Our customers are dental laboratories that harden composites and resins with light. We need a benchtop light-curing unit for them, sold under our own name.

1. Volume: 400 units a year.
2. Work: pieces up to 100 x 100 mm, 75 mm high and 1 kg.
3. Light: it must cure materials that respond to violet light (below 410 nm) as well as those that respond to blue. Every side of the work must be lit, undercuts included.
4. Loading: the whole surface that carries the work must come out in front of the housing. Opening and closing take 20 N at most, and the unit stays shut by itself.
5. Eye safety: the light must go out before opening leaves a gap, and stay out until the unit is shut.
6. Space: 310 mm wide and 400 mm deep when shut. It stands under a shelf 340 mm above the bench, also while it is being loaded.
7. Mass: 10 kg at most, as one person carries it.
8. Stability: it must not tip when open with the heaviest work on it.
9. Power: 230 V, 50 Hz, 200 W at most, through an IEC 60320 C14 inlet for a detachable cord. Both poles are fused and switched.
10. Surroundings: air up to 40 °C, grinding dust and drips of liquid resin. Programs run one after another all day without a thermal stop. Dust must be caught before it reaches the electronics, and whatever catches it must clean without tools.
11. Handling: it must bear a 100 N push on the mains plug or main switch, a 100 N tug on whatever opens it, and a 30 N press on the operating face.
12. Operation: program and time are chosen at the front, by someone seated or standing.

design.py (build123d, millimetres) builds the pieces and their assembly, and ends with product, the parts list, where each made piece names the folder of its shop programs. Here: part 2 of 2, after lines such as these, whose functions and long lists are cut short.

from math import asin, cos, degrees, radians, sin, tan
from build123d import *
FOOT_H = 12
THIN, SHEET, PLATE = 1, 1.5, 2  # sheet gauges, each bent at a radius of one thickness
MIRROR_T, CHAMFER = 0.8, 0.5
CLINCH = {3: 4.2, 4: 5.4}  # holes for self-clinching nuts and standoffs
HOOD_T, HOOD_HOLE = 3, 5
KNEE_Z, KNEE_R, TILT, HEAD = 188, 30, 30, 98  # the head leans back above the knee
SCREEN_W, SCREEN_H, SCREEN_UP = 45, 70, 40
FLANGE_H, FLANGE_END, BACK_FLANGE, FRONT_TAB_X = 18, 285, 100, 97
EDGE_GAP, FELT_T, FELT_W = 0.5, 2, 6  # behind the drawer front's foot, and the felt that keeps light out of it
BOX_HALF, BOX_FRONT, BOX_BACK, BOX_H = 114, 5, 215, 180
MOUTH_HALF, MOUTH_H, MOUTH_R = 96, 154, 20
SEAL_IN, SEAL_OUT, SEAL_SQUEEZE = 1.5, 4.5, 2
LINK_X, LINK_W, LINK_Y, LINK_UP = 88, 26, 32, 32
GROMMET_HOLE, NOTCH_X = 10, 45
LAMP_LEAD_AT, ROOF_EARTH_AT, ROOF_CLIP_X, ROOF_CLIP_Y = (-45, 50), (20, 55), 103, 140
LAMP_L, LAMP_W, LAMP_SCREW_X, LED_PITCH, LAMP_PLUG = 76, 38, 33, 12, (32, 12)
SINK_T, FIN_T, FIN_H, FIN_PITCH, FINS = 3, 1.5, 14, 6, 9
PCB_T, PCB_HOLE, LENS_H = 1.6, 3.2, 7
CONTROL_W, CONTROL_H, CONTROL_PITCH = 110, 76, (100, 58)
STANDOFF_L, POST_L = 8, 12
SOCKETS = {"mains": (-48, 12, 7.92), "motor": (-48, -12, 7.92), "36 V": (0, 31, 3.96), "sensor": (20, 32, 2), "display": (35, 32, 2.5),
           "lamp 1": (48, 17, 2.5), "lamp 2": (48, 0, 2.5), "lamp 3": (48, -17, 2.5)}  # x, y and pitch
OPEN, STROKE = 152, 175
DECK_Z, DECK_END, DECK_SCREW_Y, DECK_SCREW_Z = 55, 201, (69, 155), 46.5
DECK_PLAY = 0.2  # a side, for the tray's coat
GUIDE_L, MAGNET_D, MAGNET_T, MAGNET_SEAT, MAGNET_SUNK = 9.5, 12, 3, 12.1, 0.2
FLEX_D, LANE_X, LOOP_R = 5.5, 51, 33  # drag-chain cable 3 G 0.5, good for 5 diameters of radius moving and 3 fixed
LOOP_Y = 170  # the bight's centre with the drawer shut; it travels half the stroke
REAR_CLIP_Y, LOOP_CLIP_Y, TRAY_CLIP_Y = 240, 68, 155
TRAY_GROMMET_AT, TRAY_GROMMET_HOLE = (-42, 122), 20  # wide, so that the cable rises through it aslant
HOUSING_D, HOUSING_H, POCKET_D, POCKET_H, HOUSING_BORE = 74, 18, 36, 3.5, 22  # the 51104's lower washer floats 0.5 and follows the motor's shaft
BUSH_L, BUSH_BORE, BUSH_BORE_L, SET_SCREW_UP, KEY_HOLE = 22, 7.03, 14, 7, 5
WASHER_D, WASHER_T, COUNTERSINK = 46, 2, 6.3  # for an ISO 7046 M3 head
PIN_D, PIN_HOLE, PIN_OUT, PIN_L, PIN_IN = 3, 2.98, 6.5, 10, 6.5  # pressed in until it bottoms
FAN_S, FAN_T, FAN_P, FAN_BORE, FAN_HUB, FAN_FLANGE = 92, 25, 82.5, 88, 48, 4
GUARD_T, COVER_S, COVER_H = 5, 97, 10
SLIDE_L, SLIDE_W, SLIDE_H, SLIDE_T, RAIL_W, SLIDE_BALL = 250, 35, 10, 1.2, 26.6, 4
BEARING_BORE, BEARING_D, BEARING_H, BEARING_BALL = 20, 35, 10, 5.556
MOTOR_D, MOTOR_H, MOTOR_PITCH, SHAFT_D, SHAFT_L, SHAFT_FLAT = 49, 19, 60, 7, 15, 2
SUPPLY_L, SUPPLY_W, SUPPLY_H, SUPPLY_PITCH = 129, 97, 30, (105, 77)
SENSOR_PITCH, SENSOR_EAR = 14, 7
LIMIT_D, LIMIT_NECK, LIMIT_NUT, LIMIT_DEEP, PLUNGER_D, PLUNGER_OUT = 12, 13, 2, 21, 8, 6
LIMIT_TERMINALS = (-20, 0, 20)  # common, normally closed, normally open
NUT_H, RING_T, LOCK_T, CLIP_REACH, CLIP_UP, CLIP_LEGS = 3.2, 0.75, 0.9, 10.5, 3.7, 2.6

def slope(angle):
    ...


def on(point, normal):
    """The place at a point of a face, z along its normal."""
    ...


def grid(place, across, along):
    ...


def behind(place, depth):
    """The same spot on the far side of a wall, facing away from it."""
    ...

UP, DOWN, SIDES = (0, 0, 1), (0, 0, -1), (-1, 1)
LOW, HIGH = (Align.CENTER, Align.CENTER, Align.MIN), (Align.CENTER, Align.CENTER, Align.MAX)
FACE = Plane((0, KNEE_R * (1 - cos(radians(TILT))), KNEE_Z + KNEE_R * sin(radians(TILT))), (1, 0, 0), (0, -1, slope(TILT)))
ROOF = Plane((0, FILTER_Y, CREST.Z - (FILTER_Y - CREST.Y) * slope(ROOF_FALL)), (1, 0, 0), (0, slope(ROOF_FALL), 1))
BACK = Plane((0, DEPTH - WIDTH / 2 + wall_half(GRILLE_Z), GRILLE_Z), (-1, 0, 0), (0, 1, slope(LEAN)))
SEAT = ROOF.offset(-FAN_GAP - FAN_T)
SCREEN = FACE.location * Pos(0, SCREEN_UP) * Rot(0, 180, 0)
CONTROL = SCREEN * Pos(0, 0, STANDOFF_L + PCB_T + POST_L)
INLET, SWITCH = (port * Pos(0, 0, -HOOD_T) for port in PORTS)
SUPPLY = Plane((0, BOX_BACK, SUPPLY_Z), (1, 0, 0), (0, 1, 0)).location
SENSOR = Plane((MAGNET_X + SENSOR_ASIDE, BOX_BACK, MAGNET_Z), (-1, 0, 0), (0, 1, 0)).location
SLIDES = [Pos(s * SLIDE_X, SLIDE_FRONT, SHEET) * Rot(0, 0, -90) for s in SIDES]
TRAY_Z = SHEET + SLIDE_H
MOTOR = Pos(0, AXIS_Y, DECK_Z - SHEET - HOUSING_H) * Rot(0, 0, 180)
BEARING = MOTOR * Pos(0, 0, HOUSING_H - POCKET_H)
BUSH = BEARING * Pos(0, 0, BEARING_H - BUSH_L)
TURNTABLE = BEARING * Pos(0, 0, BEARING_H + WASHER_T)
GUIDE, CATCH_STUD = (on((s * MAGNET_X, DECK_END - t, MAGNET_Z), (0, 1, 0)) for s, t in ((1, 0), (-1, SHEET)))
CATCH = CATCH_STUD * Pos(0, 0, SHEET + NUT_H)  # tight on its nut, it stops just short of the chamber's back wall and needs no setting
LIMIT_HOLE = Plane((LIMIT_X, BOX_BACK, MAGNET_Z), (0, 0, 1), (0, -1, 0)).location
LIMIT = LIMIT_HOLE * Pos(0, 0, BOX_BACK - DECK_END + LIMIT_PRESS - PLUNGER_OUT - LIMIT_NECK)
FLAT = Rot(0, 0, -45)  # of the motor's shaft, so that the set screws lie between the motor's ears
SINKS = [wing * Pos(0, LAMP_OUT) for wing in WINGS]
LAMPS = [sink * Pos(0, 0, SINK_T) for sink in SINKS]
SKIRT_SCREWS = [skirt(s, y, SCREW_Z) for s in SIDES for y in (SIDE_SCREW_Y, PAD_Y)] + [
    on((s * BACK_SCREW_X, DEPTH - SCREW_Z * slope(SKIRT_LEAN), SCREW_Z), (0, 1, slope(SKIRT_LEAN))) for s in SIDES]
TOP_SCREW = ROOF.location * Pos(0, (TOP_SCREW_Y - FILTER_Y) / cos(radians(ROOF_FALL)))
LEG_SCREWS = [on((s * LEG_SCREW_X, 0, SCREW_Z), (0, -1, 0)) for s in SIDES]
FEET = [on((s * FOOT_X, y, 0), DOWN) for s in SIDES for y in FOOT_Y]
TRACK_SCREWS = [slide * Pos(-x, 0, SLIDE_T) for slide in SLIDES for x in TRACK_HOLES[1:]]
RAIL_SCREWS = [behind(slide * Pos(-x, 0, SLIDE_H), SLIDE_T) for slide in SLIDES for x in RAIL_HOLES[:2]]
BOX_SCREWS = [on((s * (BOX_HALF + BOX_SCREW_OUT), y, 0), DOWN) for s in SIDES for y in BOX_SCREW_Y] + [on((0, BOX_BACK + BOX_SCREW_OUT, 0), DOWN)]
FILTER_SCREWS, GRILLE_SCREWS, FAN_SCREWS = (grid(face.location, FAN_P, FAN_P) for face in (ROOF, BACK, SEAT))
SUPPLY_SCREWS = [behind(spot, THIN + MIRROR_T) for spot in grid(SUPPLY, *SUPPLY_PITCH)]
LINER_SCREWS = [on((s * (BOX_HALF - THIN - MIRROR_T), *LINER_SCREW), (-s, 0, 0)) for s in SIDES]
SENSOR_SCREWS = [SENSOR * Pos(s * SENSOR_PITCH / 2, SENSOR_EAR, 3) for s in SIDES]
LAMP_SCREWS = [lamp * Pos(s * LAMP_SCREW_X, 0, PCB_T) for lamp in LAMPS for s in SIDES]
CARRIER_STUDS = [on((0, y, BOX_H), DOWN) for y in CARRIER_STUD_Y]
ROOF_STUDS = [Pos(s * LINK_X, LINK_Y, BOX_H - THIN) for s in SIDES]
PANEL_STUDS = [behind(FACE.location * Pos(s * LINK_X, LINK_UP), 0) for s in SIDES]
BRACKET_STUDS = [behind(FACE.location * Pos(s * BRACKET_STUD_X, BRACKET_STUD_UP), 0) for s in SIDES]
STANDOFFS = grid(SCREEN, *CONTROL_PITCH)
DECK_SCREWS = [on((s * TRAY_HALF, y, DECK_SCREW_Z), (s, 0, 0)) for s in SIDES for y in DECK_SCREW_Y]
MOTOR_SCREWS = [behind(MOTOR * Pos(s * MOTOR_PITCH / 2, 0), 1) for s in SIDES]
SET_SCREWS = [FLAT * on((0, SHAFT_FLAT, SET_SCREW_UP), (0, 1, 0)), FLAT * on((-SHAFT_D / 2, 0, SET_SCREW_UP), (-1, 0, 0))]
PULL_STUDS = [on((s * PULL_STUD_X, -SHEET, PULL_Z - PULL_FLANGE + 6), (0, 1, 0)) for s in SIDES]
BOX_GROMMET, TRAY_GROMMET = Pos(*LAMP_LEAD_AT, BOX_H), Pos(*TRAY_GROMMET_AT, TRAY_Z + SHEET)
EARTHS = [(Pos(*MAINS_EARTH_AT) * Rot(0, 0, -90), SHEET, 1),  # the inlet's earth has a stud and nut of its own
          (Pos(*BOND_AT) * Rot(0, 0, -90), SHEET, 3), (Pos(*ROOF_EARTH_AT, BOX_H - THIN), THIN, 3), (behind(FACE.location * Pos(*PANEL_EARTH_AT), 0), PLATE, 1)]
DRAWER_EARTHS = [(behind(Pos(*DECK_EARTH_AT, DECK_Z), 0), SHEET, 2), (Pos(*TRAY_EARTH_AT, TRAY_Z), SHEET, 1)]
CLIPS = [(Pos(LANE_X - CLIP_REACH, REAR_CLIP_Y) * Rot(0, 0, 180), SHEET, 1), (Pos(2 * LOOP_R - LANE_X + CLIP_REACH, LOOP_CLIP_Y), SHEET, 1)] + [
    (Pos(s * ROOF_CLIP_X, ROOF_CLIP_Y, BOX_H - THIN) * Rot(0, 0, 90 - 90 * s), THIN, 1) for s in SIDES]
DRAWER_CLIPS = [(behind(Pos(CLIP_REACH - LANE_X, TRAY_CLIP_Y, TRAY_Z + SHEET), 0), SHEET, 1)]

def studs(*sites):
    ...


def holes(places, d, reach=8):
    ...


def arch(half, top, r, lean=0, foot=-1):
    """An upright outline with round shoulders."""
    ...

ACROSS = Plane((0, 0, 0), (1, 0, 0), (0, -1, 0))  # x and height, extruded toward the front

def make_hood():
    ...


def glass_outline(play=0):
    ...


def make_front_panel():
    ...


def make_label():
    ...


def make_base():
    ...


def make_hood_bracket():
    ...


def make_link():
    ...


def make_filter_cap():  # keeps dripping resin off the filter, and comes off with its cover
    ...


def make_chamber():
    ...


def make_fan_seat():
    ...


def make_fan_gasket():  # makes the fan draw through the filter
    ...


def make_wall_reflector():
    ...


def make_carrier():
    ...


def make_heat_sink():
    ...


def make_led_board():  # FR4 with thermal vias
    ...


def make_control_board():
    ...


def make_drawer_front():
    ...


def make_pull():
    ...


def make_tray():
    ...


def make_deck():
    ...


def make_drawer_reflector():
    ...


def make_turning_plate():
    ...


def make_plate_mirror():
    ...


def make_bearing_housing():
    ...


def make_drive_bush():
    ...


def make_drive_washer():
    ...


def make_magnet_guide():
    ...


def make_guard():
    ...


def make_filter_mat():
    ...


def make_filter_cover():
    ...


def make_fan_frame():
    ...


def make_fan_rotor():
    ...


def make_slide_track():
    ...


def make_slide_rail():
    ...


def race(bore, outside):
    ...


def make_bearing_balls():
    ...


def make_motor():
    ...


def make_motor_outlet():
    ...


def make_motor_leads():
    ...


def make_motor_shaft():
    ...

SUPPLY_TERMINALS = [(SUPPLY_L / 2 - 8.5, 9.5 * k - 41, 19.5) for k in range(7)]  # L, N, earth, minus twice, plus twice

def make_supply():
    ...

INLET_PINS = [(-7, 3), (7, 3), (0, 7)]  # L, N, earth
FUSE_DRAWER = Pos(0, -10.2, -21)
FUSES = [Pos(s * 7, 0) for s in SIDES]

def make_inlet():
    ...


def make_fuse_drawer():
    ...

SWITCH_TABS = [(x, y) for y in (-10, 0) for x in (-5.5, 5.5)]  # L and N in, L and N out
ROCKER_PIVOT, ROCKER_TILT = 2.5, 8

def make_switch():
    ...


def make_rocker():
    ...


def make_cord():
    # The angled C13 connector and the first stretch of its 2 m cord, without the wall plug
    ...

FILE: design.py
def make_display():
    with BuildPart() as display:
        with Locations((0, 0, STANDOFF_L)):
            Box(CONTROL_W, CONTROL_H, PCB_T, align=LOW)
            Box(SCREEN_W + 7, CONTROL_H, STANDOFF_L - PLATE - 0.5, align=HIGH)
        with Locations((SOCKETS["display"][0], CONTROL_H / 2 - 4, STANDOFF_L + PCB_T)):
            Box(12, 8, 6, align=LOW)  # socket
        holes(grid(Pos(0, 0, STANDOFF_L), *CONTROL_PITCH), 3.2)
    return display.part


def make_touch_glass():
    with BuildPart() as glass:
        extrude(glass_outline(), PLATE + 0.5)
    return glass.part


def make_lens():
    with BuildPart() as lens:
        Box(4 * LED_PITCH + 1, 2 * LED_PITCH + 1, 1, align=LOW)
        with GridLocations(LED_PITCH, LED_PITCH, 4, 2):
            Cone(4.2, 5.8, LENS_H, align=LOW)
            Cylinder(3, 3.2, align=LOW, mode=Mode.SUBTRACT)
    return lens.part


def make_sensor():
    with BuildPart() as sensor:
        Box(23, 7, 6, align=LOW)
        with Locations((0, SENSOR_EAR)):
            Box(23, 7, 3, align=LOW)
        with Locations(*[on((11.5, s * 1.2, 3), (1, 0, 0)) for s in SIDES]):
            Cylinder(0.7, 10, align=LOW)  # leads
        holes([Pos(s * SENSOR_PITCH / 2, SENSOR_EAR) for s in SIDES], 3.2)
    return sensor.part


def make_drawer_switch():
    with BuildPart() as switch:
        Box(49, 17.5, LIMIT_DEEP, align=HIGH)
        fillet(switch.edges().filter_by(Axis.Z), 2)
        Cylinder(LIMIT_D / 2, LIMIT_NECK, align=LOW)  # M12 x 1
        Cylinder(PLUNGER_D / 2 + 0.05, LIMIT_NECK, align=LOW, mode=Mode.SUBTRACT)
        with Locations(*[(x, 0, -LIMIT_DEEP) for x in LIMIT_TERMINALS]):
            Box(0.5, 4.8, 6, align=HIGH)
    return switch.part


def make_plunger():
    with BuildPart() as plunger:
        with Locations((0, 0, LIMIT_NECK + PLUNGER_OUT)):
            Cylinder(PLUNGER_D / 2, LIMIT_NECK - 0.5, align=HIGH)
        fillet(plunger.edges().group_by(Axis.Z)[-1], 2)
    return plunger.part


def make_seal():
    def band(inner, outer):
        return (arch(MOUTH_HALF + outer, MOUTH_H + outer, MOUTH_R + outer, foot=FLANGE_H + 1)
                - arch(MOUTH_HALF + inner, MOUTH_H + inner, MOUTH_R + inner))

    wall, lip, lean = 1.2, 0.9, 2.5
    with BuildPart() as seal:
        with BuildSketch(ACROSS.offset(wall - BOX_FRONT)):
            add(band(-SEAL_IN, SEAL_OUT))
        extrude(amount=-THIN - 2 * wall)
        with BuildSketch(ACROSS.offset(-BOX_FRONT)):
            add(band(0, SEAL_OUT))
        extrude(amount=-THIN, mode=Mode.SUBTRACT)
        for y, inner in ((BOX_FRONT - wall, -SEAL_IN), (PLATE - SEAL_SQUEEZE, lean - SEAL_IN)):
            with BuildSketch(ACROSS.offset(-y)):
                add(band(inner, inner + lip))  # a sponge lip, which the drawer front bends with about 3 N
        loft()
    return seal.part


def make_felt_strip():
    with BuildPart() as strip:
        Box(2 * FRONT_TAB_X - 1, FELT_T, FELT_W, align=(Align.CENTER, Align.MIN, Align.MIN))
    return strip.part


def make_foot():
    with BuildPart() as foot:
        Cone(8.5, 10, FOOT_H, align=HIGH)
        fillet(foot.edges().group_by(Axis.Z)[0], 1.26)
        with Locations(on((0, 0, -FOOT_H), DOWN)):
            CounterBoreHole(2.15, 4.5, FOOT_H - 3.4)
        holes([Pos(0, 0, -2.9)], 10.6, 0.5)  # its washer is moulded in
    return foot.part


def ring(outside, bore, height, start=0):
    with BuildPart() as part:
        with BuildSketch(Plane.XY.offset(start)):
            Circle(outside / 2)
            if bore:
                Circle(bore / 2, mode=Mode.SUBTRACT)
        extrude(amount=height)
    return part.part


def make_grommet(hole, bore, flange, t):
    with BuildPart() as grommet:
        with Locations((0, 0, 1), (0, 0, -t - 1)):
            Cylinder(flange / 2, 2)
        fillet(grommet.edges().filter_by(GeomType.CIRCLE), 0.8)
        Cylinder(hole / 2, t, align=HIGH)
        holes([Pos()], bore)
    return grommet.part


def make_cable_clip():
    t, end = 1.2, CLIP_REACH + 5
    r, bend, leg = CLIP_UP - t / 2, 1 + t / 2, CLIP_LEGS - t / 2
    fall = asin((CLIP_UP - leg - bend) / (r + bend))
    knee = (r + bend) * cos(fall)
    with BuildPart() as clip:
        with BuildLine(Plane.XZ) as path:
            Line((end, t / 2), (0, t / 2))
            CenterArc((0, CLIP_UP), r, -90, -270 - degrees(fall))
            CenterArc((knee, leg + bend), bend, 180 - degrees(fall), 90 + degrees(fall))
            Line((knee, leg), (end, leg))
        with BuildSketch(Plane((end, 0, t / 2), (0, 1, 0), (-1, 0, 0))):
            Rectangle(10, t)
        sweep(path=path.line)
        holes([Pos(CLIP_REACH, 0)], 4.4)
        fillet(clip.edges().filter_by(Axis.Z).group_by(Axis.X)[-1], 4)
    return clip.part


def make_ring_terminal():
    with BuildPart() as terminal:
        add(ring(8, 4.3, RING_T))
        with Locations((5, 0)):
            Box(4, 2.8, RING_T, align=LOW)
        add(on((6.2, 0, 1.65), (1, 0, 0)) * ring(3.3, 1.8, 4.8))
    return terminal.part


def make_screw(d=4, length=10, pan=False):
    across, high = {3: (5.6, 2.4), 4: (8, 3.1)}[d] if pan else (1.9 * d, 0.55 * d)
    with BuildPart() as screw:
        Cylinder(across / 2, high, align=LOW)
        fillet(screw.edges().group_by(Axis.Z)[-1], 0.8 * high)
        Cylinder(d / 2, length, align=HIGH)
        with BuildSketch(Plane.XY.offset(high)):
            if pan:
                with PolarLocations(0, 2, angular_range=180):
                    Rectangle(d, d / 5)
            else:
                RegularPolygon(d / 3.2, 6, major_radius=False)
        extrude(amount=-0.6 * high, mode=Mode.SUBTRACT)
    return screw.part


def make_slide_screw():
    with BuildPart() as screw:
        add([ring(8, 0, 1.5), ring(4, 0, 6, -6)])
        with BuildSketch(Plane.XY.offset(1.5)):
            RegularPolygon(1, 6, major_radius=False)
        extrude(amount=-2, mode=Mode.SUBTRACT)
    return screw.part


def make_plate_screw():
    with BuildPart() as screw:
        Cone(1.5, COUNTERSINK / 2, 1.65, align=HIGH)
        Cylinder(2.75, 2, align=HIGH, mode=Mode.INTERSECT)
        Cylinder(1.5, 10, align=HIGH)
        with PolarLocations(0, 2, angular_range=180):
            Box(3, 0.6, 2.4, mode=Mode.SUBTRACT)
    return screw.part


def make_nut(d=4, high=0.8, collar=0):
    flats = {3: 5.5, 4: 7, 12: 14}[d]
    with BuildPart() as nut:
        with BuildSketch():
            RegularPolygon(flats / 2, 6, major_radius=False)
            Circle(d / 2, mode=Mode.SUBTRACT)
        extrude(amount=high * d)
        if collar:
            add(ring(0.9 * flats, d, collar, high * d))  # holds the nylon insert
    return nut.part


def make_clinch(d=4):
    with BuildPart() as nut:
        add([ring({3: 6.3, 4: 7.9}[d], d, d / 2), ring(CLINCH[d], d, 0.9, -0.9)])
    return nut.part


def make_post():
    with BuildPart() as post:
        with BuildSketch():
            RegularPolygon(2.75, 6, major_radius=False, rotation=30)
        extrude(amount=POST_L)
        holes([Pos(0, 0, POST_L)], 3, 6)
        add([ring(2.35, 0, 0.75, -0.75), ring(3, 0, 5.25, -6)])
    return post.part


if __name__ == "__main__":
    FRAME = Pos(0, 0, FOOT_H)
    DRAWER = FRAME * Pos(0, -OPEN)
    ROCKER = SWITCH * Pos(0, 0, ROCKER_PIVOT) * Rot(ROCKER_TILT, 0, 0)

    def each(piece, places, up=0, body=FRAME):
        return [body * place * Pos(0, 0, up) * piece for place in places]

    def under(piece, places, depth, body=FRAME):
        return [body * behind(place, depth) * piece for place in places]

    def stacked(sites, pitch=0):
        """The place of each ring or clip on these studs, a quarter turn apart."""
        return [place * Pos(0, 0, t + k * pitch) * Rot(0, 0, 90 * k) for place, t, count in sites for k in range(count)]

    def atop(sites, pitch):
        return [place * Pos(0, 0, t + count * pitch) for place, t, count in sites]

    FAN_RING = FAN_SCREWS[2] * Pos(0, 0, FAN_FLANGE) * Rot(0, 0, -90)

    FAN_WASHERS = [spot * Pos(0, 0, FAN_FLANGE + RING_T * (k == 2)) for k, spot in enumerate(FAN_SCREWS)]
    clinch, nut4, nut3, guard, led_board, terminal = make_clinch(), make_nut(), make_nut(3), make_guard(), make_led_board(), make_ring_terminal()
    stud4, screw4, lock_washer, washer4 = ring(4, 0, 10), make_screw(4, 8), ring(7.6, 4.1, LOCK_T), ring(9, 4.3, 0.8)
    nyloc3, nyloc4 = make_nut(3, collar=1.6), make_nut(collar=1.8)
    slide_screw, clip, magnet = make_slide_screw(), make_cable_clip(), ring(MAGNET_D, 0, MAGNET_T)

    assembly = Compound(children=[
        FRAME * make_base(),  # Base
        *under(clinch, SKIRT_SCREWS, HOOD_T + SHEET),  # Skirt nut
        *under(clinch, LEG_SCREWS, PLATE + SHEET),  # Leg nut
        *under(clinch, FEET, SHEET),  # Foot nut
        *under(clinch, TRACK_SCREWS, SLIDE_T + SHEET),  # Track nut
        *under(make_foot(), FEET, 0),  # Foot
        *under(ring(10.6, 4.3, 1, -3.4), FEET, 0),  # Foot washer
        *each(make_screw(4, 8, pan=True), FEET, 3.4),  # Foot screw
        *each(make_slide_track(), SLIDES),  # Slide track
        *each(make_slide_rail(), SLIDES, body=DRAWER),  # Slide rail
        *each(slide_screw, TRACK_SCREWS),  # Track screw
        *each(stud4, studs(*EARTHS)),  # Earth stud
        *each(terminal, stacked(EARTHS, RING_T)),  # Earth ring

        *each(lock_washer, atop(EARTHS, RING_T)),  # Earth washer
        *each(nut4, atop(EARTHS, RING_T), LOCK_T),  # Earth nut
        *each(stud4, studs(*CLIPS)),  # Cable stud
        *each(clip, [spot * Pos(-CLIP_REACH, 0) for spot in stacked(CLIPS)]),  # Cable clip
        *each(washer4, atop(CLIPS, CLIP_LEGS)),  # Cable washer
        *each(nut4, atop(CLIPS, CLIP_LEGS), 0.8),  # Cable nut
        FRAME * make_chamber(),  # Chamber
        FRAME * make_fan_seat(),  # Fan seat
        *under(clinch, BOX_SCREWS, SHEET + THIN),  # Chamber nut
        *each(make_screw(4, 6), BOX_SCREWS),  # Chamber screw
        *under(clinch, FAN_SCREWS, THIN),  # Fan nut
        *each(stud4, CARRIER_STUDS),  # Carrier stud
        *each(stud4, ROOF_STUDS),  # Roof stud
        FRAME * BOX_GROMMET * make_grommet(GROMMET_HOLE, 7, 14, THIN),  # Chamber grommet
        FRAME * make_wall_reflector(),  # Wall reflector
        *each(make_screw(3, 6), LINER_SCREWS),  # Reflector screw
        *under(nut3, LINER_SCREWS, MIRROR_T + THIN),  # Reflector nut
        FRAME * SUPPLY * make_supply(),  # Power supply
        *each(ring(7, 3.2, 0.5), SUPPLY_SCREWS),  # Supply washer
        *each(make_screw(3, 4), SUPPLY_SCREWS, 0.5),  # Supply screw
        FRAME * SENSOR * make_sensor(),  # Reed sensor
        *each(make_screw(3, 6), SENSOR_SCREWS),  # Sensor screw
        *under(make_clinch(3), SENSOR_SCREWS, THIN + 3),  # Sensor nut
        FRAME * LIMIT * make_drawer_switch(),  # Drawer switch
        FRAME * LIMIT * make_plunger(),  # Drawer switch plunger
        *each(make_nut(LIMIT_D, LIMIT_NUT / LIMIT_D), [behind(LIMIT_HOLE, 0), LIMIT_HOLE * Pos(0, 0, THIN)]),  # Drawer switch nut
        FRAME * make_carrier(),  # LED carrier
        *each(make_heat_sink(), SINKS),  # Heat sink
        *each(led_board, LAMPS[:2]),  # Blue LED board
        FRAME * LAMPS[2] * led_board,  # Violet LED board
        *each(make_lens(), LAMPS, PCB_T),  # Lens array
        *each(make_screw(3, 12, pan=True), LAMP_SCREWS),  # Lamp screw
        *under(nyloc3, LAMP_SCREWS, PCB_T + SINK_T + PLATE),  # Lamp nut
        *each(nyloc4, CARRIER_STUDS, THIN + PLATE),  # Carrier nut
        FRAME * make_seal(),  # Edge seal
        FRAME * SEAT.location * make_fan_frame(),  # Fan
        FRAME * SEAT.location * make_fan_rotor(),  # Fan rotor
        FRAME * FAN_RING * terminal,  # Fan earth ring
        *each(lock_washer, FAN_WASHERS),  # Fan washer
        *each(make_screw(4, 10), FAN_WASHERS, LOCK_T),  # Fan screw
        FRAME * SEAT.offset(FAN_T).location * make_fan_gasket(),  # Fan gasket
        DRAWER * make_tray(),  # Drawer tray
        DRAWER * make_drawer_front(),  # Drawer front
        DRAWER * Pos(0, PLATE, SHEET + 0.1) * make_felt_strip(),  # Felt strip
        DRAWER * make_pull(),  # Pull
        *each(ring(3, 0, 10), PULL_STUDS, body=DRAWER),  # Pull stud
        *each(nyloc3, PULL_STUDS, SHEET + PLATE, DRAWER),  # Pull nut
        *under(clinch, RAIL_SCREWS, SLIDE_T + SHEET, DRAWER),  # Rail nut
        *each(slide_screw, RAIL_SCREWS, body=DRAWER),  # Rail screw
        *each(stud4, studs(*DRAWER_EARTHS), body=DRAWER),  # Drawer earth stud
        *each(terminal, stacked(DRAWER_EARTHS, RING_T), body=DRAWER),  # Drawer earth ring
        *each(lock_washer, atop(DRAWER_EARTHS, RING_T), body=DRAWER),  # Drawer earth washer
        *each(nut4, atop(DRAWER_EARTHS, RING_T), LOCK_T, DRAWER),  # Drawer earth nut
        *each(stud4, studs(*DRAWER_CLIPS), body=DRAWER),  # Drawer cable stud
        *each(clip, [spot * Pos(-CLIP_REACH, 0) for spot in stacked(DRAWER_CLIPS)], body=DRAWER),  # Drawer cable clip
        *each(washer4, atop(DRAWER_CLIPS, CLIP_LEGS), body=DRAWER),  # Drawer cable washer
        *each(nut4, atop(DRAWER_CLIPS, CLIP_LEGS), 0.8, DRAWER),  # Drawer cable nut
        DRAWER * make_deck(),  # Deck
        *under(make_clinch(3), DECK_SCREWS, 2 * SHEET + DECK_PLAY, DRAWER),  # Deck nut
        *each(make_screw(3, 6), DECK_SCREWS, body=DRAWER),  # Deck screw
        DRAWER * TRAY_GROMMET * make_grommet(TRAY_GROMMET_HOLE, 15, 25, SHEET),  # Drawer grommet
        *each(make_magnet_guide(), [GUIDE, CATCH], body=DRAWER),  # Magnet guide
        *each(magnet, [GUIDE, CATCH], GUIDE_L - MAGNET_SUNK - MAGNET_T, DRAWER),  # Magnet
        DRAWER * behind(GUIDE, SHEET) * make_screw(4, 6),  # Guide screw
        DRAWER * CATCH_STUD * stud4,  # Catch stud
        DRAWER * behind(CATCH, 0) * nut4,  # Catch lock nut
        DRAWER * MOTOR * make_bearing_housing(),  # Bearing housing
        DRAWER * MOTOR * make_motor(),  # Motor
        DRAWER * MOTOR * make_motor_outlet(),  # Motor outlet
        DRAWER * MOTOR * make_motor_leads(),  # Motor leads
        DRAWER * MOTOR * FLAT * make_motor_shaft(),  # Motor shaft
        *each(lock_washer, MOTOR_SCREWS, body=DRAWER),  # Motor washer
        *each(make_screw(4, 25, pan=True), MOTOR_SCREWS, LOCK_T, DRAWER),  # Motor screw
        *under(clinch, MOTOR_SCREWS, 1 + HOUSING_H + SHEET, DRAWER),  # Motor nut
        DRAWER * BUSH * make_drive_bush(),  # Drive bush
        *each(ring(4, 0, 6, -6), SET_SCREWS, 6, DRAWER * BUSH),  # Set screw
        DRAWER * BUSH * Pos(PIN_OUT, 0, BUSH_L - PIN_IN) * ring(PIN_D, 0, PIN_L),  # Drive pin
        DRAWER * BEARING * race(BEARING_BORE + 1, BEARING_D),  # Bearing housing washer
        DRAWER * BEARING * Pos(0, 0, BEARING_H / 2) * make_bearing_balls(),  # Bearing balls
        DRAWER * behind(BEARING, -BEARING_H) * race(BEARING_BORE, BEARING_D - 0.2),  # Bearing shaft washer
        DRAWER * BEARING * Pos(0, 0, BEARING_H) * make_drive_washer(),  # Drive washer
        DRAWER * Pos(0, 0, DECK_Z) * make_drawer_reflector(),  # Drawer reflector
        DRAWER * TURNTABLE * make_turning_plate(),  # Turning plate
        DRAWER * TURNTABLE * Pos(0, 0, PLATE) * make_plate_screw(),  # Plate screw
        DRAWER * TURNTABLE * Pos(0, 0, PLATE) * make_plate_mirror(),  # Plate mirror
        FRAME * make_front_panel(),  # Front panel
        FRAME * FACE.location * make_label(),  # Label
        *each(ring(CLINCH[3], 3, STANDOFF_L), STANDOFFS),  # Standoff
        *each(stud4, PANEL_STUDS),  # Panel stud
        *each(ring(3, 0, 8), BRACKET_STUDS),  # Bracket stud
        *each(make_link(), [Pos(s * LINK_X, 0) for s in SIDES]),  # Link bracket
        *each(nut4, PANEL_STUDS, 2 * PLATE),  # Panel nut
        *each(nut4, ROOF_STUDS, THIN + PLATE),  # Roof nut
        FRAME * make_hood_bracket(),  # Hood bracket
        *each(nut3, BRACKET_STUDS, PLATE + SHEET),  # Bracket nut
        FRAME * behind(TOP_SCREW, HOOD_T + SHEET) * clinch,  # Top nut
        FRAME * SCREEN * make_display(),  # Display
        FRAME * SCREEN * make_touch_glass(),  # Touch glass
        *each(make_post(), STANDOFFS, STANDOFF_L + PCB_T),  # Board post
        FRAME * CONTROL * make_control_board(),  # Control board
        *each(make_screw(3, 6, pan=True), grid(CONTROL, *CONTROL_PITCH), PCB_T),  # Board screw
        *each(screw4, LEG_SCREWS),  # Leg screw
        FRAME * make_hood(),  # Hood
        *each(guard, [ROOF.location, BACK.location]),  # Grille
        *each(make_screw(4, 12), FILTER_SCREWS + GRILLE_SCREWS, GUARD_T - 2),  # Grille screw
        *under(nyloc4, FILTER_SCREWS + GRILLE_SCREWS, HOOD_T),  # Grille nut
        FRAME * ROOF.location * make_filter_mat(),  # Filter mat
        FRAME * ROOF.location * make_filter_cover(),  # Filter cover
        FRAME * ROOF.location * make_filter_cap(),  # Filter cap
        *each(screw4, SKIRT_SCREWS + [TOP_SCREW]),  # Hood screw
        FRAME * INLET * make_inlet(),  # Mains inlet
        FRAME * INLET * FUSE_DRAWER * make_fuse_drawer(),  # Fuse drawer
        *each(ring(5.2, 0, 20), FUSES, body=FRAME * INLET * FUSE_DRAWER),  # Fuse
        FRAME * SWITCH * make_switch(),  # Main switch
        FRAME * ROCKER * make_rocker(),  # Rocker
        Pos(-180, 200, 9.8) * make_cord(),  # Mains cord
    ])

    def copies(*names):
        """Every copy of these pieces."""
        return [f"{name}-{k + 1}" for name in names for k in range(COUNT.get(name, 1))]

    def at(place, *point, body=FRAME):
        return (body * place * Pos(*point)).position

    def put(*names, way=UP, travel=40):
        return {"put": copies(*names), "from": way, "travel": travel}

    def fit(name, places, sign=1, travel=15, first=1):
        """One step a copy, each along the axis of its place."""
        return [{"put": [f"{name}-{k}"], "from": Plane(place).z_dir * sign, "travel": travel} for k, place in enumerate(places, first)]

    def group(name, way, travel, *steps):
        return [{"group": name, "steps": list(steps)}, {"put": ["@" + name], "from": way, "travel": travel}]

    def stack(name, item, sites, n):
        """A stud, what it carries, its washer and its nut."""
        place, _, count = sites[n]
        return [*fit(name + " stud", [place], -1, first=n + 1), *fit(f"{name} {item}", [place] * count, first=1 + len(stacked(sites[:n]))),
                *fit(name + " washer", [place], first=n + 1), *fit(name + " nut", [place], first=n + 1)]

    def pressed_into(name, *sheets):
        return [[copy, sheet + "-1", "press"] for copy, sheet in zip(copies(name), sheets)]

    def joined(how, name, *others):
        return [[copy, f"{others[0]}-1", how] for other in [name, *others[1:]] for copy in copies(other)]

    def wire(colour, *points, d=1.7):
        """A lead through points on the frame, or on the drawer where so marked."""
        bodies = ["drawer" if isinstance(p, list) else "frame" for p in points]
        spots = [Vector(*p) if isinstance(p, list) else Vector(p) for p in points]
        ways = [(b - a).normalized() for a, b in zip(spots[:1] + spots, spots[1:] + spots[-1:])]
        return {"d": d, "finish": colour + " plastic", "through": list(zip(bodies, spots, ways))}

    def socket(name, pole, up=7):
        x, y, pitch = SOCKETS[name]
        return at(CONTROL, *((x, y + pole * pitch / 2) if abs(x) > 40 else (x + pole * pitch / 2, y)), PCB_T + up)

    def via(pole, *points):
        return [at(Pos(x + 0.9 * pole, y + 0.6 * pole, z + 0.9 * pole), 0, 0, 0) for x, y, z in points]

    def in_drawer(place, *point):
        return list(at(place, *point, body=DRAWER))

    def clipped(side, slot):
        """Through the roof's left clip (low voltage) or its right one (mains), from rear to front."""
        x, z = side * (ROOF_CLIP_X - CLIP_REACH) + 1.6 * cos(radians(72 * slot)), BOX_H + CLIP_UP + 1.6 * sin(radians(72 * slot))
        return [at(Pos(x, y, z + up), 0, 0, 0) for y, up in ((BOX_BACK, 4), (ROOF_CLIP_Y + 8, 0), (ROOF_CLIP_Y - 8, 0))]

    def flex(up):
        """The drawer's sheathed cable: forward along the right slide, back through a clip, round the rolling bight to the tray's clip, and up."""
        def half_turn(x, y, r):
            return [(x + abs(r) * cos(radians(a)), y + r * sin(radians(a))) for a in range(0, 181, 30)]

        (x, y), fixed_r = TRAY_GROMMET_AT, LANE_X - LOOP_R
        lane = [(LANE_X, REAR_CLIP_Y + 12), (LANE_X, REAR_CLIP_Y - 12), (LANE_X, LOOP_CLIP_Y)]
        laid = lane + half_turn(LOOP_R, LOOP_CLIP_Y - 8, -fixed_r) + [(LOOP_R - fixed_r, LOOP_CLIP_Y + 8)] + half_turn(-fixed_r, LOOP_Y - OPEN / 2, LOOP_R)
        hung = [(-LANE_X, TRAY_CLIP_Y + dy, TRAY_Z - CLIP_UP) for dy in (8, -8)] + [(x - 3, y + 11, TRAY_Z - 5.5), (x, y, TRAY_Z + 1), (x, y - 10, TRAY_Z + 8), (x, y - 22, TRAY_Z + 10)]
        return [at(Pos(p), 0, 0, SHEET + CLIP_UP + up) for p in laid] + [in_drawer(Pos(p), 0, 0, up) for p in hung]

    def cores(up):
        """From the sheath's end, round the motor to its rear."""
        return [in_drawer(Pos(p), 0, 0, up) for p in ((-48, 90, 24), (-60, 100, 26), (-58, 150, 26), (-30, 180, 26))]

    supply = [at(SUPPLY, *spot) for spot in SUPPLY_TERMINALS]
    rings = [at(place, 11, 0, 1.65) for place in stacked(EARTHS, RING_T) + [FAN_RING]]
    drawer_rings = [in_drawer(place, 11, 0, 1.65) for place in stacked(DRAWER_EARTHS, RING_T)]
    lamp_ways = [[(-54, 56, 156), (-50, 66, 148)], [(0, 58, 172), (72, 62, 170), (76, 125, 152)], [(-76, 66, 170), (-78, 160, 165), (-50, 180, 148)]]
    reed, (common, _, closing) = [at(SENSOR, 21.5, 1.2 * s, 3) for s in SIDES], [at(LIMIT, x, 0, -LIMIT_DEEP - 6) for x in LIMIT_TERMINALS]
    interlock = [[closing], [reed[1], *via(0, (30, 226, 46), (-6, 252, 58), (-30, 256, 63))]]  # the drawer switch and the reed, in series

    bond_loop = (48, 168, 44), (54, 140, 28), (52, 76, 18), (64, 60, 17), (76, 76, 18), (76, 155, 20), (68, 170, 16)  # slack to draw the deck right out of the tray
    earth = "green-yellow"
    cables = [
        wire("grey", reed[0], *via(0, (30, 226, 34), (-4, 252, 22), (-24, 254, 18)), common, d=1.3),
        wire("grey", *flex(0), d=FLEX_D),
        wire(earth, at(INLET, *INLET_PINS[2], -32), *via(0, (-84, 240, 48), (-74, 266, 22)), rings[0]),
        wire(earth, rings[1], *via(0, (-30, 264, 8), (10, 262, 8), (44, 261, 10), (56, 258, 40), (72, 254, 125)), supply[2]),
        wire(earth, rings[2], *via(0, (0, 287, 5), (40, 284, 12), (51, 266, 14)), *flex(0), *cores(3), in_drawer(Pos(), -14, 160, 38), in_drawer(Pos(), 12, 152, 44), drawer_rings[1]),
        wire(earth, drawer_rings[0], *[in_drawer(Pos(p), 0, 0, 0) for p in bond_loop], drawer_rings[2]),
        wire(earth, rings[3], *via(0, (-10, 306, 8), (74, 304, 14), (92, 272, 75), (100, 230, 150)), *clipped(1, 0), *via(0, (84, 68, 186)), rings[4]),
        wire(earth, rings[5], *via(0, (23, 69, 186), (33, 71, 204), (40, 80, 232), (41, 92, 243)), rings[8]),
        wire(earth, rings[6], *via(0, (4, 62, 190), (40, 64, 196), (84, 58, 226), (94, 42, 250)), rings[7])]

    for k, (pole, mains, low) in enumerate(((-1, "brown", "black"), (1, "blue", "red"))):
        switched = at(SWITCH, *SWITCH_TABS[k + 2], -26)
        cables += [
            wire(mains, at(INLET, *INLET_PINS[k], -32), *via(pole, (-80, 246, 38), (-62, 266, 8), (0, 269, 6), (60, 267, 8), (84, 246, 26)), at(SWITCH, *SWITCH_TABS[k], -26)),
            wire(mains, switched, *via(pole, (88, 238, 60), (80, 244, 135)), supply[k]),
            wire(mains, supply[k], *via(pole, (70, 240, 172), (76, 215, 192), (76, 160, 212)), at(SEAT.location, FAN_BORE / 2 + 14, 1.2 * pole, 1.6)),
            wire(mains, switched, *via(pole, (93, 236, 60), (95, 230, 150)), *clipped(1, 1 + k), *via(pole, (88, 90, 195), (70, 58, 226)), socket("mains", pole)),
            wire(low, supply[4 + k], *via(pole, (54, 252, 114), (0, 257, 120), (-72, 252, 150)), *clipped(-1, k), *via(pole, (-86, 90, 204), (-40, 82, 244), (-8, 76, 246)), socket("36 V", -pole)),
            wire(mains, socket("motor", -pole), *via(pole, (68, 52, 205), (92, 90, 188)), *clipped(1, 3 + k)[::-1], *via(pole, (103, 228, 150), (96, 262, 70), (70, 280, 28), (52, 266, 14)),
                 *flex(1.7 * pole), *cores(pole), in_drawer(Pos(), -8, 180, 25 + pole), in_drawer(MOTOR, -3 * pole, -MOTOR_D / 2 - 34, 7 - MOTOR_H)),
            wire("grey", *interlock[k], *via(pole, (-50, 252, 61), (-76, 240, 68), (-82, 222, 120)), *clipped(-1, 2 + k),
                 *via(pole, (-82, 90, 200), (-40, 76, 240)), socket("sensor", pole), d=1.3)]
        cables += [wire(low, socket(f"lamp {n + 1}", pole), *via(pole, (LAMP_LEAD_AT[0], LAMP_LEAD_AT[1] + 1.4 * (1 - n), 192), (LAMP_LEAD_AT[0], LAMP_LEAD_AT[1] + 1.4 * (1 - n), 176), *way),
                        at(LAMPS[n], LAMP_PLUG[0] - pole, LAMP_PLUG[1], PCB_T + 6), d=1.3) for n, way in enumerate(lamp_ways)]
    cables += [wire(colour, socket("display", pole), at(CONTROL, SOCKETS["display"][0] + 1.25 * pole, CONTROL_H / 2 + 4, 12), at(CONTROL, SOCKETS["display"][0] + 1.25 * pole, CONTROL_H / 2 + 8, -4),
                    at(CONTROL, SOCKETS["display"][0] + 1.25 * pole, CONTROL_H / 2, 3 - POST_L), d=1.2) for pole, colour in zip((-3, -1, 1, 3), ("red", "white", "green", "black"))]

    COUNT = {name: n for n, names in {
        2: "Leg nut, Slide track, Slide rail, Carrier stud, Roof stud, Drawer switch nut, Reflector screw, Reflector nut, Sensor screw, Sensor nut, Blue LED board, "
           "Carrier nut, Pull stud, Pull nut, Motor screw, Motor washer, Motor nut, Set screw, Panel stud, Bracket stud, Link bracket, Panel nut, Roof nut, Bracket nut, "
           "Leg screw, Grille, Fuse, Magnet guide, Magnet, Drawer earth stud, Drawer earth washer, Drawer earth nut",
        3: "Heat sink, Lens array, Drawer earth ring",
        4: "Foot nut, Track nut, Foot, Foot washer, Foot screw, Track screw, Fan nut, Supply washer, Supply screw, Rail nut, Rail screw, Deck nut, Deck screw, "
           "Standoff, Board post, Board screw, Earth stud, Cable stud",
        5: "Chamber nut, Chamber screw", 6: "Skirt nut, Lamp screw, Lamp nut"}.items() for name in names.split(", ")}

    def made(name, material, finish):
        return {name: {"folder": name.lower().replace(" ", "_"), "material": material, "finish": finish}}

    def unit(names, bought, material, finish, grams, **more):
        return {name: {"bought": bought, "material": material, "finish": finish, "grams": grams, **more} for name in names.split(", ")}

    def thread(male, start, end, x=0, y=0, d=3):
        return {"male": male, "d": d, "pitch": {3: 0.5, 4: 0.7, 12: 1}[d], "from": [x, y, start], "to": [x, y, end]}

    STANDARD = {
        "CLINCH M4": "Skirt nut, Leg nut, Foot nut, Track nut, Chamber nut, Fan nut, Rail nut, Motor nut, Top nut", "CLINCH M3": "Deck nut, Sensor nut", "STANDOFF M3x8": "Standoff",
        "STUD M4x10": "Earth stud, Cable stud, Carrier stud, Roof stud, Drawer earth stud, Drawer cable stud, Catch stud, Panel stud", "STUD M3x8": "Bracket stud", "STUD M3x10": "Pull stud",
        "ISO4032 M4": "Earth nut, Cable nut, Drawer earth nut, Drawer cable nut, Panel nut, Roof nut, Catch lock nut", "ISO4032 M3": "Reflector nut, Bracket nut",
        "ISO10511 M4": "Carrier nut, Grille nut", "ISO10511 M3": "Lamp nut, Pull nut",
        "ISO7089 M4": "Cable washer, Drawer cable washer", "ISO7089 M3": "Supply washer",  # the supply allows 2 mm of screw at most
        "ISO7380 M4x6": "Chamber screw, Guide screw", "ISO7380 M4x8": "Leg screw, Hood screw", "ISO7380 M4x10": "Fan screw", "ISO7380 M4x12": "Grille screw",
        "ISO7380 M3x4": "Supply screw", "ISO7380 M3x6": "Reflector screw, Deck screw, Sensor screw",
        "ISO7045 M4x8": "Foot screw", "ISO7045 M4x25": "Motor screw", "ISO7045 M3x6": "Board screw", "ISO7045 M3x12": "Lamp screw",
        "ISO4026 M4x6": "Set screw",  # set screws, guide screw and plate screw go in with thread locker
        "ISO2338 3x10": "Drive pin", "MAGNET 12x3": "Magnet"}
    STEEL, SOFT, BRIGHT, BAR = "steel DC01", "aluminium 5052-H32", "aluminium 1050-H14", "aluminium 6061-T6"
    SLIDE, THRUST = "partial-extension ball slide 35 x 250, opens 175, 20 kg", "thrust ball bearing 51104, 20 x 35 x 10"
    GEAR_MOTOR, FAN = "synchronous gear motor 230 V, 5 rpm, 4 W, shaft 7 mm", "mains axial fan 92 x 92 x 25, 230 V, 12 W, 58 m3/h"
    DISPLAY, ROCKER_SWITCH = "serial touch display module 3.2 inch, 5 V 0.5 W", "splash-proof rocker switch, cut-out 30.2 x 22.2, 2-pole, 16 A, 230 V"
    C14, FOOT = "IEC appliance inlet C14, 10 A, with twin fuse drawer, snap-in, 1.5 mm panel", "rubber foot 20 x 12, screw hole M4, 9 kg"
    PLUNGER_SWITCH = "panel-mount plunger microswitch M12 x 1, gold contacts, 2.5 N, pre-travel 0.4, over-travel 5.6"
    pieces = {name: {"bought": size} for size, names in STANDARD.items() for name in names.split(", ")}
    for entry in (
        made("Hood", "ABS V0", "white plastic"), made("Label", "PET", "#3d4a57 plastic"),
        made("Base", "mild steel S235", "light grey paint"), made("Front panel", STEEL, "light grey paint"), made("Pull", STEEL, "light grey paint"),
        made("Drawer front", STEEL, "light grey paint"), made("Drawer tray", STEEL, "light grey paint"), made("Deck", STEEL, "zinc steel"),
        made("Chamber", STEEL, "zinc steel"), made("Fan seat", STEEL, "zinc steel"), made("Link bracket", STEEL, "zinc steel"), made("Hood bracket", STEEL, "zinc steel"),
        made("Filter cap", STEEL, "light grey paint"),
        made("Wall reflector", BRIGHT, "polished aluminium"), made("Drawer reflector", BRIGHT, "polished aluminium"), made("Plate mirror", BRIGHT, "polished aluminium"),
        made("Turning plate", SOFT, "aluminium"), made("LED carrier", SOFT, "aluminium"), made("Drive washer", SOFT, "aluminium"),
        made("Heat sink", "aluminium 6063-T6", "aluminium"), made("Bearing housing", BAR, "aluminium"), made("Drive bush", "brass C360", "brass"),
        made("Magnet guide", BAR, "aluminium"), made("Fan gasket", "foam", "dark grey foam"),
        made("Blue LED board", "FR4", "white"), made("Violet LED board", "FR4", "white"), made("Control board", "FR4", "green"),
        unit("Slide track", SLIDE, "zinc steel", "zinc steel", 107), unit("Slide rail", SLIDE, "zinc steel", "zinc steel", 81),
        unit("Bearing housing washer", THRUST, "bearing steel 100Cr6", "ground steel", 14), unit("Bearing balls", THRUST, "bearing steel 100Cr6", "bright steel", 10),
        unit("Bearing shaft washer", THRUST, "bearing steel 100Cr6", "ground steel", 15),
        unit("Motor", GEAR_MOTOR, "zinc steel", "zinc steel", 84), unit("Motor outlet", GEAR_MOTOR, "pa6", "white plastic", 1.5),
        unit("Motor leads", GEAR_MOTOR, "copper wire, pvc insulation", "blue plastic", 1.6), unit("Motor shaft", GEAR_MOTOR, "steel", "steel", 7),
        unit("Fan", FAN, "die-cast aluminium", "black paint", 167), unit("Fan rotor", FAN, "steel hub with pa6 blades", "dark grey plastic", 103),
        unit("Display", DISPLAY, "FR4", "green", 50), unit("Touch glass", DISPLAY, "glass", "black plastic", 15),
        unit("Main switch", ROCKER_SWITCH, "pa66", "black plastic", 14), unit("Rocker", ROCKER_SWITCH, "pc", "green plastic", 4),
        unit("Foot", FOOT, "rubber", "black rubber", 3.4), unit("Foot washer", FOOT, "zinc steel", "zinc steel", 0.6),
        unit("Earth ring, Drawer earth ring, Fan earth ring", "crimp ring terminal M4, bare, 0.5-1.5 mm2", "copper, tinned", "tin", 0.6),
        unit("Earth washer, Drawer earth washer, Fan washer, Motor washer", "spring lock washer M4, DIN 127 B, 4.1 x 7.6 x 0.9", "spring steel", "zinc steel", 0.2),
        unit("Cable clip, Drawer cable clip", "nylon P-clip 5 mm, 10 wide, M4, black", "pa6", "black plastic", 0.6, flexible=True),
        unit("Track screw, Rail screw", "ultra-low head socket screw M4 x 6, head 8 x 1.5, with locking patch", "steel", "blackened steel", 1.1, threads=[thread(True, 0, -6, d=4)]),
        unit("Power supply", "enclosed power supply 36 V 100 W, 2.8 A, 129 x 97 x 30", "aluminium", "aluminium", 340,
             threads=[thread(False, 0, 2, spot.position.X, spot.position.Y) for spot in grid(Pos(), *SUPPLY_PITCH)]),
        unit("Mains inlet", C14, "pa6", "black plastic", 13), unit("Fuse drawer", C14, "pa6", "black plastic", 3),
        unit("Fuse", "ceramic fuse 5 x 20, F3.15A H, 250 V", "ceramic", "white", 1.1),
        unit("Mains cord", "mains cord 3 x 1 mm2, 2 m, with CEE 7/7 plug and angled C13 connector, 26 out of the inlet at most, cord to the left seen from its back with earth up", "pvc", "black plastic", 45),
        unit("Reed sensor", "flat reed sensor 23 x 14 x 6, normally open, 10 W, 10 to 15 AT", "pbt", "black plastic", 4),
        unit("Drawer switch", PLUNGER_SWITCH, "phenolic", "black plastic", 42, threads=[thread(True, LIMIT_NECK, 0, d=LIMIT_D)]),
        unit("Drawer switch plunger", PLUNGER_SWITCH, "stainless steel 304", "stainless steel", 5),
        unit("Drawer switch nut", "thin panel nut M12x1, hexagon 14, 2 thick, brass", "brass", "nickel", 1, threads=[thread(False, 0, LIMIT_NUT, d=LIMIT_D)]),
        unit("Lens array", "LED collimator lens array 2 x 4, 12 mm pitch, 60 degrees, self-adhesive", "pc", "clear", 6),
        unit("Grille", "plastic fan guard 92 mm, holes at 82.5", "ABS V0", "black plastic", 20),
        unit("Filter mat", "fan filter mat 92 mm, open-cell, 45 ppi", "foam", "dark grey foam", 1),
        unit("Filter cover", "snap-on fan filter cover 92 mm", "ABS V0", "black plastic", 16),
        unit("Edge seal", "EPDM edge seal, U profile for 1 mm sheet with a sponge lip, 450 long", "rubber EPDM", "black rubber", 10),
        unit("Felt strip", "self-adhesive felt strip, 2 thick, 6 wide, cut to 193", "felt", "dark grey foam", 0.6),
        unit("Chamber grommet", "rubber grommet for a 10 mm hole, 10 x 7, 1 mm panel", "rubber", "black rubber", 0.7, flexible=True),
        unit("Drawer grommet", "rubber grommet for a 20 mm hole, 20 x 15, 1.5 mm panel", "rubber", "black rubber", 1.9, flexible=True),
        unit("Plate screw", "countersunk cross-head screw M3 x 10, ISO 7046", "stainless steel 304", "stainless steel", 0.6, threads=[thread(True, -1.5, -10)]),
        unit("Board post", "male-female hexagon standoff M3 x 12 + 6, 5.5 across flats, brass", "brass", "brass", 2.7, threads=[thread(True, -0.75, -6), thread(False, POST_L, 6)]),
    ):
        pieces |= entry
    pieces["Drive bush"]["threads"] = [thread(False, BUSH_L, BUSH_BORE_L)] + [
        {"male": False, "d": 4, "pitch": 0.7, "from": spot.position, "to": (spot * Pos(0, 0, 6)).position} for spot in SET_SCREWS]

    INWARD, FRONT, REAR = -FACE.z_dir, (0, -1, 0), (0, 1, 0)
    lamp_steps = [step for n, board in enumerate(copies("Blue LED board", "Violet LED board")) for step in (
        *fit("Heat sink", SINKS[n:n + 1], travel=20, first=n + 1), {"put": [board], "from": Plane(LAMPS[n]).z_dir, "travel": 10})]
    fan_steps = [step for n, spot in enumerate(FAN_SCREWS, 1) for out in [Vector(spot.position.X, 0, 0) / 2] for step in (
        {"put": [f"Fan washer-{n}"], "from": out.normalized(), "travel": 15}, {"put": [f"Fan screw-{n}"], "path": [SEAT.z_dir * 10.5, out]})]  # between the fan's flanges
    tray_stud, *tray_clip = stack("Drawer cable", "clip", DRAWER_CLIPS, 0)
    rear_clip, loop_clip = (stack("Cable", "clip", CLIPS, n) for n in (0, 1))
    order = [
        put("Base"), *fit("Skirt nut", SKIRT_SCREWS, -1), put("Leg nut", way=REAR), put("Foot nut"), put("Track nut", way=DOWN), rear_clip[0], loop_clip[0],
        *stack("Earth", "ring", EARTHS, 0), *stack("Earth", "ring", EARTHS, 1),
        put("Foot", "Foot washer", way=DOWN), put("Foot screw", way=DOWN), put("Slide track", "Slide rail"), put("Track screw"),  # with the rails drawn out
        put("Mains inlet", way=Plane(INLET).z_dir), put("Main switch", "Rocker", way=Plane(SWITCH).z_dir),
        *group("fuses", Plane(INLET).z_dir, 30, put("Fuse drawer"), put("Fuse", way=-Plane(INLET).z_dir)),
        *group("drawer", FRONT, 120,
               put("Drawer tray"), put("Drawer front", way=FRONT), put("Felt strip", way=REAR), put("Rail nut"), tray_stud, *stack("Drawer earth", "ring", DRAWER_EARTHS, 1),
               put("Drawer grommet"),
               *group("deck", REAR, 220,
                      put("Deck"), *fit("Deck nut", DECK_SCREWS, -1), put("Motor nut"), put("Catch stud", way=FRONT, travel=15),
                      *stack("Drawer earth", "ring", DRAWER_EARTHS, 0),
                      put("Catch lock nut", way=REAR), put("Magnet guide", way=REAR), put("Guide screw", way=FRONT, travel=15), put("Magnet", way=REAR),
                      put("Bearing housing", way=DOWN),
                      *group("drive", DOWN, 50, put("Motor", "Motor outlet", "Motor leads", "Motor shaft"), put("Drive bush"), put("Drive pin")),
                      put("Motor washer", way=DOWN), put("Motor screw", way=DOWN), put("Drawer reflector"),
                      put("Bearing housing washer", "Bearing balls", "Bearing shaft washer"), put("Drive washer"), put("Turning plate"), put("Plate screw"),
                      *fit("Set screw", [BUSH * spot for spot in SET_SCREWS], travel=40)),
               *fit("Deck screw", DECK_SCREWS), *tray_clip,
               *group("pull", FRONT, 20, put("Pull"), put("Pull stud", way=FRONT, travel=10)), put("Pull nut", way=REAR), put("Plate mirror")),
        put("Rail screw", way=DOWN), *loop_clip[1:], *rear_clip[1:],  # the loop is laid and tried before the chamber covers it
        *group("chamber", UP, 200,
               *group("seat", UP, 10, put("Fan seat"), put("Fan nut", way=-SEAT.z_dir, travel=8))[:1],
               put("Chamber"), put("Carrier stud"), {"put": ["@seat"], "from": UP, "travel": 20},  # zinc plated once welded
               put("Chamber nut"), put("Roof stud", way=DOWN), put("Sensor nut", way=FRONT),
               *stack("Earth", "ring", EARTHS, 2), *stack("Cable", "clip", CLIPS, 2), *stack("Cable", "clip", CLIPS, 3), put("Chamber grommet"),
               {"put": copies("Wall reflector"), "path": [(0, -5, 0), (0, 0, -200)]}, *fit("Reflector screw", LINER_SCREWS), *fit("Reflector nut", LINER_SCREWS, -1),
               put("Reed sensor", way=REAR), put("Sensor screw", way=REAR),
               *group("limit", REAR, 30, put("Drawer switch", "Drawer switch plunger"), *fit("Drawer switch nut", [LIMIT], travel=25)),
               *fit("Drawer switch nut", [LIMIT], travel=25, first=2),  # the two nuts set where it trips
               put("Power supply", way=REAR), put("Supply washer", way=FRONT), put("Supply screw", way=FRONT),
               *group("lamp", DOWN, 200, put("LED carrier"), *lamp_steps, *fit("Lens array", LAMPS), *fit("Lamp screw", LAMP_SCREWS), *fit("Lamp nut", LAMP_SCREWS, -1)),
               put("Carrier nut", way=DOWN), put("Edge seal", way=DOWN, travel=170),
               put("Fan", "Fan rotor", way=SEAT.z_dir), put("Fan earth ring", way=-SEAT.y_dir, travel=15), *fan_steps, put("Fan gasket", way=SEAT.z_dir)),
        put("Chamber screw", way=DOWN),
        *group("panel", UP, 300,
               put("Front panel"), put("Standoff", "Panel stud", "Bracket stud", way=FACE.z_dir), *stack("Earth", "ring", EARTHS, 3),
               put("Link bracket", way=INWARD), put("Panel nut", way=INWARD, travel=10),
               *group("bracket", INWARD, 20, put("Hood bracket"), put("Top nut", way=-ROOF.z_dir, travel=4)), put("Bracket nut", way=INWARD),
               put("Display", "Touch glass", way=INWARD), put("Board post", way=INWARD), put("Control board", way=INWARD), put("Board screw", way=INWARD),
               put("Label", way=FACE.z_dir)),
        put("Leg screw", way=FRONT), put("Roof nut", travel=10),
        # Wired and tested open. The hood goes on and off with its side walls spread by hand, 3 mm over the inlet and 9.5 over the rocker: under 20 N a side
        *group("hood", (0, slope(TILT + 2), 1), 400,
               put("Hood"), *fit("Grille", [ROOF.location, BACK.location]), *fit("Grille screw", FILTER_SCREWS + GRILLE_SCREWS),
               *fit("Grille nut", FILTER_SCREWS + GRILLE_SCREWS, -1)),
        *fit("Hood screw", SKIRT_SCREWS + [TOP_SCREW]), put("Filter mat", way=ROOF.z_dir), *group("cover", ROOF.z_dir, COVER_H, put("Filter cover"), put("Filter cap")),
        put("Mains cord")]

    product = {
        "name": "Dental light-curing unit",
        "yearly": 400,
        "pieces": pieces,
        "bodies": {
            "frame": [],
            "drawer": copies("Slide rail", "Drawer tray", "Drawer front", "Felt strip", "Pull", "Pull stud", "Pull nut", "Rail nut", "Rail screw", "Drawer earth stud", "Drawer earth ring",
                             "Drawer earth washer", "Drawer earth nut", "Drawer cable stud", "Drawer cable clip", "Drawer cable washer", "Drawer cable nut",
                             "Deck", "Deck nut", "Deck screw", "Drawer grommet", "Magnet guide", "Magnet", "Guide screw", "Catch stud", "Catch lock nut", "Drawer reflector",
                             "Bearing housing", "Motor", "Motor outlet", "Motor leads", "Motor washer", "Motor screw", "Motor nut", "Bearing housing washer",
                             "Bearing balls"),
            "plate": copies("Motor shaft", "Drive bush", "Set screw", "Drive pin", "Bearing shaft washer", "Drive washer", "Turning plate", "Plate screw", "Plate mirror"),
            "rotor": copies("Fan rotor"),
            "rocker": copies("Rocker"),
            "plunger": copies("Drawer switch plunger")},
        "joins": [
            *joined("press", "Skirt nut", "Base", "Leg nut", "Foot nut", "Track nut"),
            *joined("press", "Chamber nut", "Chamber", "Carrier stud", "Roof stud", "Sensor nut"),
            *joined("press", "Fan nut", "Fan seat"), *joined("press", "Pull stud", "Pull"), *joined("press", "Top nut", "Hood bracket"),
            *joined("press", "Rail nut", "Drawer tray", "Drawer cable stud"), *joined("press", "Deck nut", "Deck", "Motor nut", "Catch stud"),
            *joined("press", "Standoff", "Front panel", "Panel stud", "Bracket stud"), *joined("press", "Drive pin", "Drive bush"),
            *pressed_into("Earth stud", "Base", "Base", "Chamber", "Front panel"), *pressed_into("Cable stud", "Base", "Base", "Chamber", "Chamber"),
            *pressed_into("Drawer earth stud", "Deck", "Drawer tray"),
            *joined("press", "Bearing shaft washer", "Drive bush"),
            *joined("press", "Edge seal", "Chamber"),
            *joined("weld", "Fan seat", "Chamber"), *joined("weld", "Drawer front", "Drawer tray"),  # spot welds
            *joined("glue", "Label", "Front panel"), *joined("glue", "Label", "Touch glass"), *joined("glue", "Drawer reflector", "Deck"), *joined("glue", "Fan gasket", "Fan"),  # transfer tape
            *joined("glue", "Filter cap", "Filter cover"), *joined("glue", "Felt strip", "Drawer front"),
            *[[a, b, "glue"] for a, b in zip(copies("Lens array", "Magnet"), copies("Blue LED board", "Violet LED board", "Magnet guide"))],
            *joined("snap", "Mains inlet", "Base", "Main switch"), *joined("snap", "Filter cover", "Grille"), *joined("snap", "Fuse drawer", "Mains inlet"),
            *joined("snap", "Chamber grommet", "Chamber"), *joined("snap", "Drawer grommet", "Drawer tray"),
            *joined("rests", "Plate mirror", "Turning plate"), *joined("rests", "Bearing housing washer", "Bearing housing")],

        "joints": [
            {"name": "drawer", "type": "slide", "on": "frame", "moves": "drawer", "at": at(SLIDES[1], 0, 0, SLIDE_H / 2), "axis": REAR, "range": [OPEN - STROKE, OPEN],
             "holds_by": ["Magnet-2", "Chamber-1"]},  # about 13 N when shut, against 6 N of seal and switch; elsewhere the level slides leave it where it is
            {"name": "plate", "type": "hinge", "on": "drawer", "moves": "plate", "at": at(BEARING, 0, 0, 0, body=DRAWER), "axis": UP},
            {"name": "fan", "type": "hinge", "on": "frame", "moves": "rotor", "at": at(SEAT.location, 0, 0, 0), "axis": SEAT.z_dir},
            {"name": "switch", "type": "hinge", "on": "frame", "moves": "rocker", "at": at(ROCKER, 0, 0, 0), "axis": FRONT, "range": [0, 2 * ROCKER_TILT]},
            {"name": "plunger", "type": "slide", "on": "frame", "moves": "plunger", "at": at(LIMIT, 0, 0, LIMIT_NECK), "axis": REAR, "range": [0, PLUNGER_OUT]}],
        "followers": [{"joint": "plunger", "between": ["Drawer switch plunger-1", "Deck-1"], "toward": -1}],
        "stops": [{"joint": "drawer", "at": OPEN, "between": ["Drawer front-1", "Base-1"]}],  # the other stop lies inside the slides
        "bends": [["Edge seal-1", "Drawer front-1"]],
        "cables": cables,
        "order": order,
        "beside": ["Mains cord-1"],  # unplugged
        "carries": [{"on": ["Plate mirror-1"], "newtons": 10}],
        "show": [
            {"move": {"switch": 2 * ROCKER_TILT}, "seconds": 0.4},
            {"move": {"drawer": OPEN, "fan": 1440}, "seconds": 1.5},
            {"light": True, "move": {"plate": 90, "fan": 4320}, "seconds": 3, "steady": True},
            {"light": False, "move": {"drawer": OPEN - STROKE, "fan": 5760}, "seconds": 1.6}],
        "spec": {"volts": 230, "watts": 200,  # as rated; lamps, fan and motor draw under 50 W
                 "grams": 8700, "size": [None, None, 300],
                 "loads": [{"on": "Mains inlet-1", "newtons": 100, "way": (1, 0, 0)}, {"on": "Main switch-1", "newtons": 100, "way": (-1, 0, 0)},
                           {"on": "Pull-1", "newtons": 100, "way": FRONT}, {"on": "Touch glass-1", "newtons": 30, "way": INWARD},
                           {"joint": "plate", "newton_metres": 0.4}]},
    }
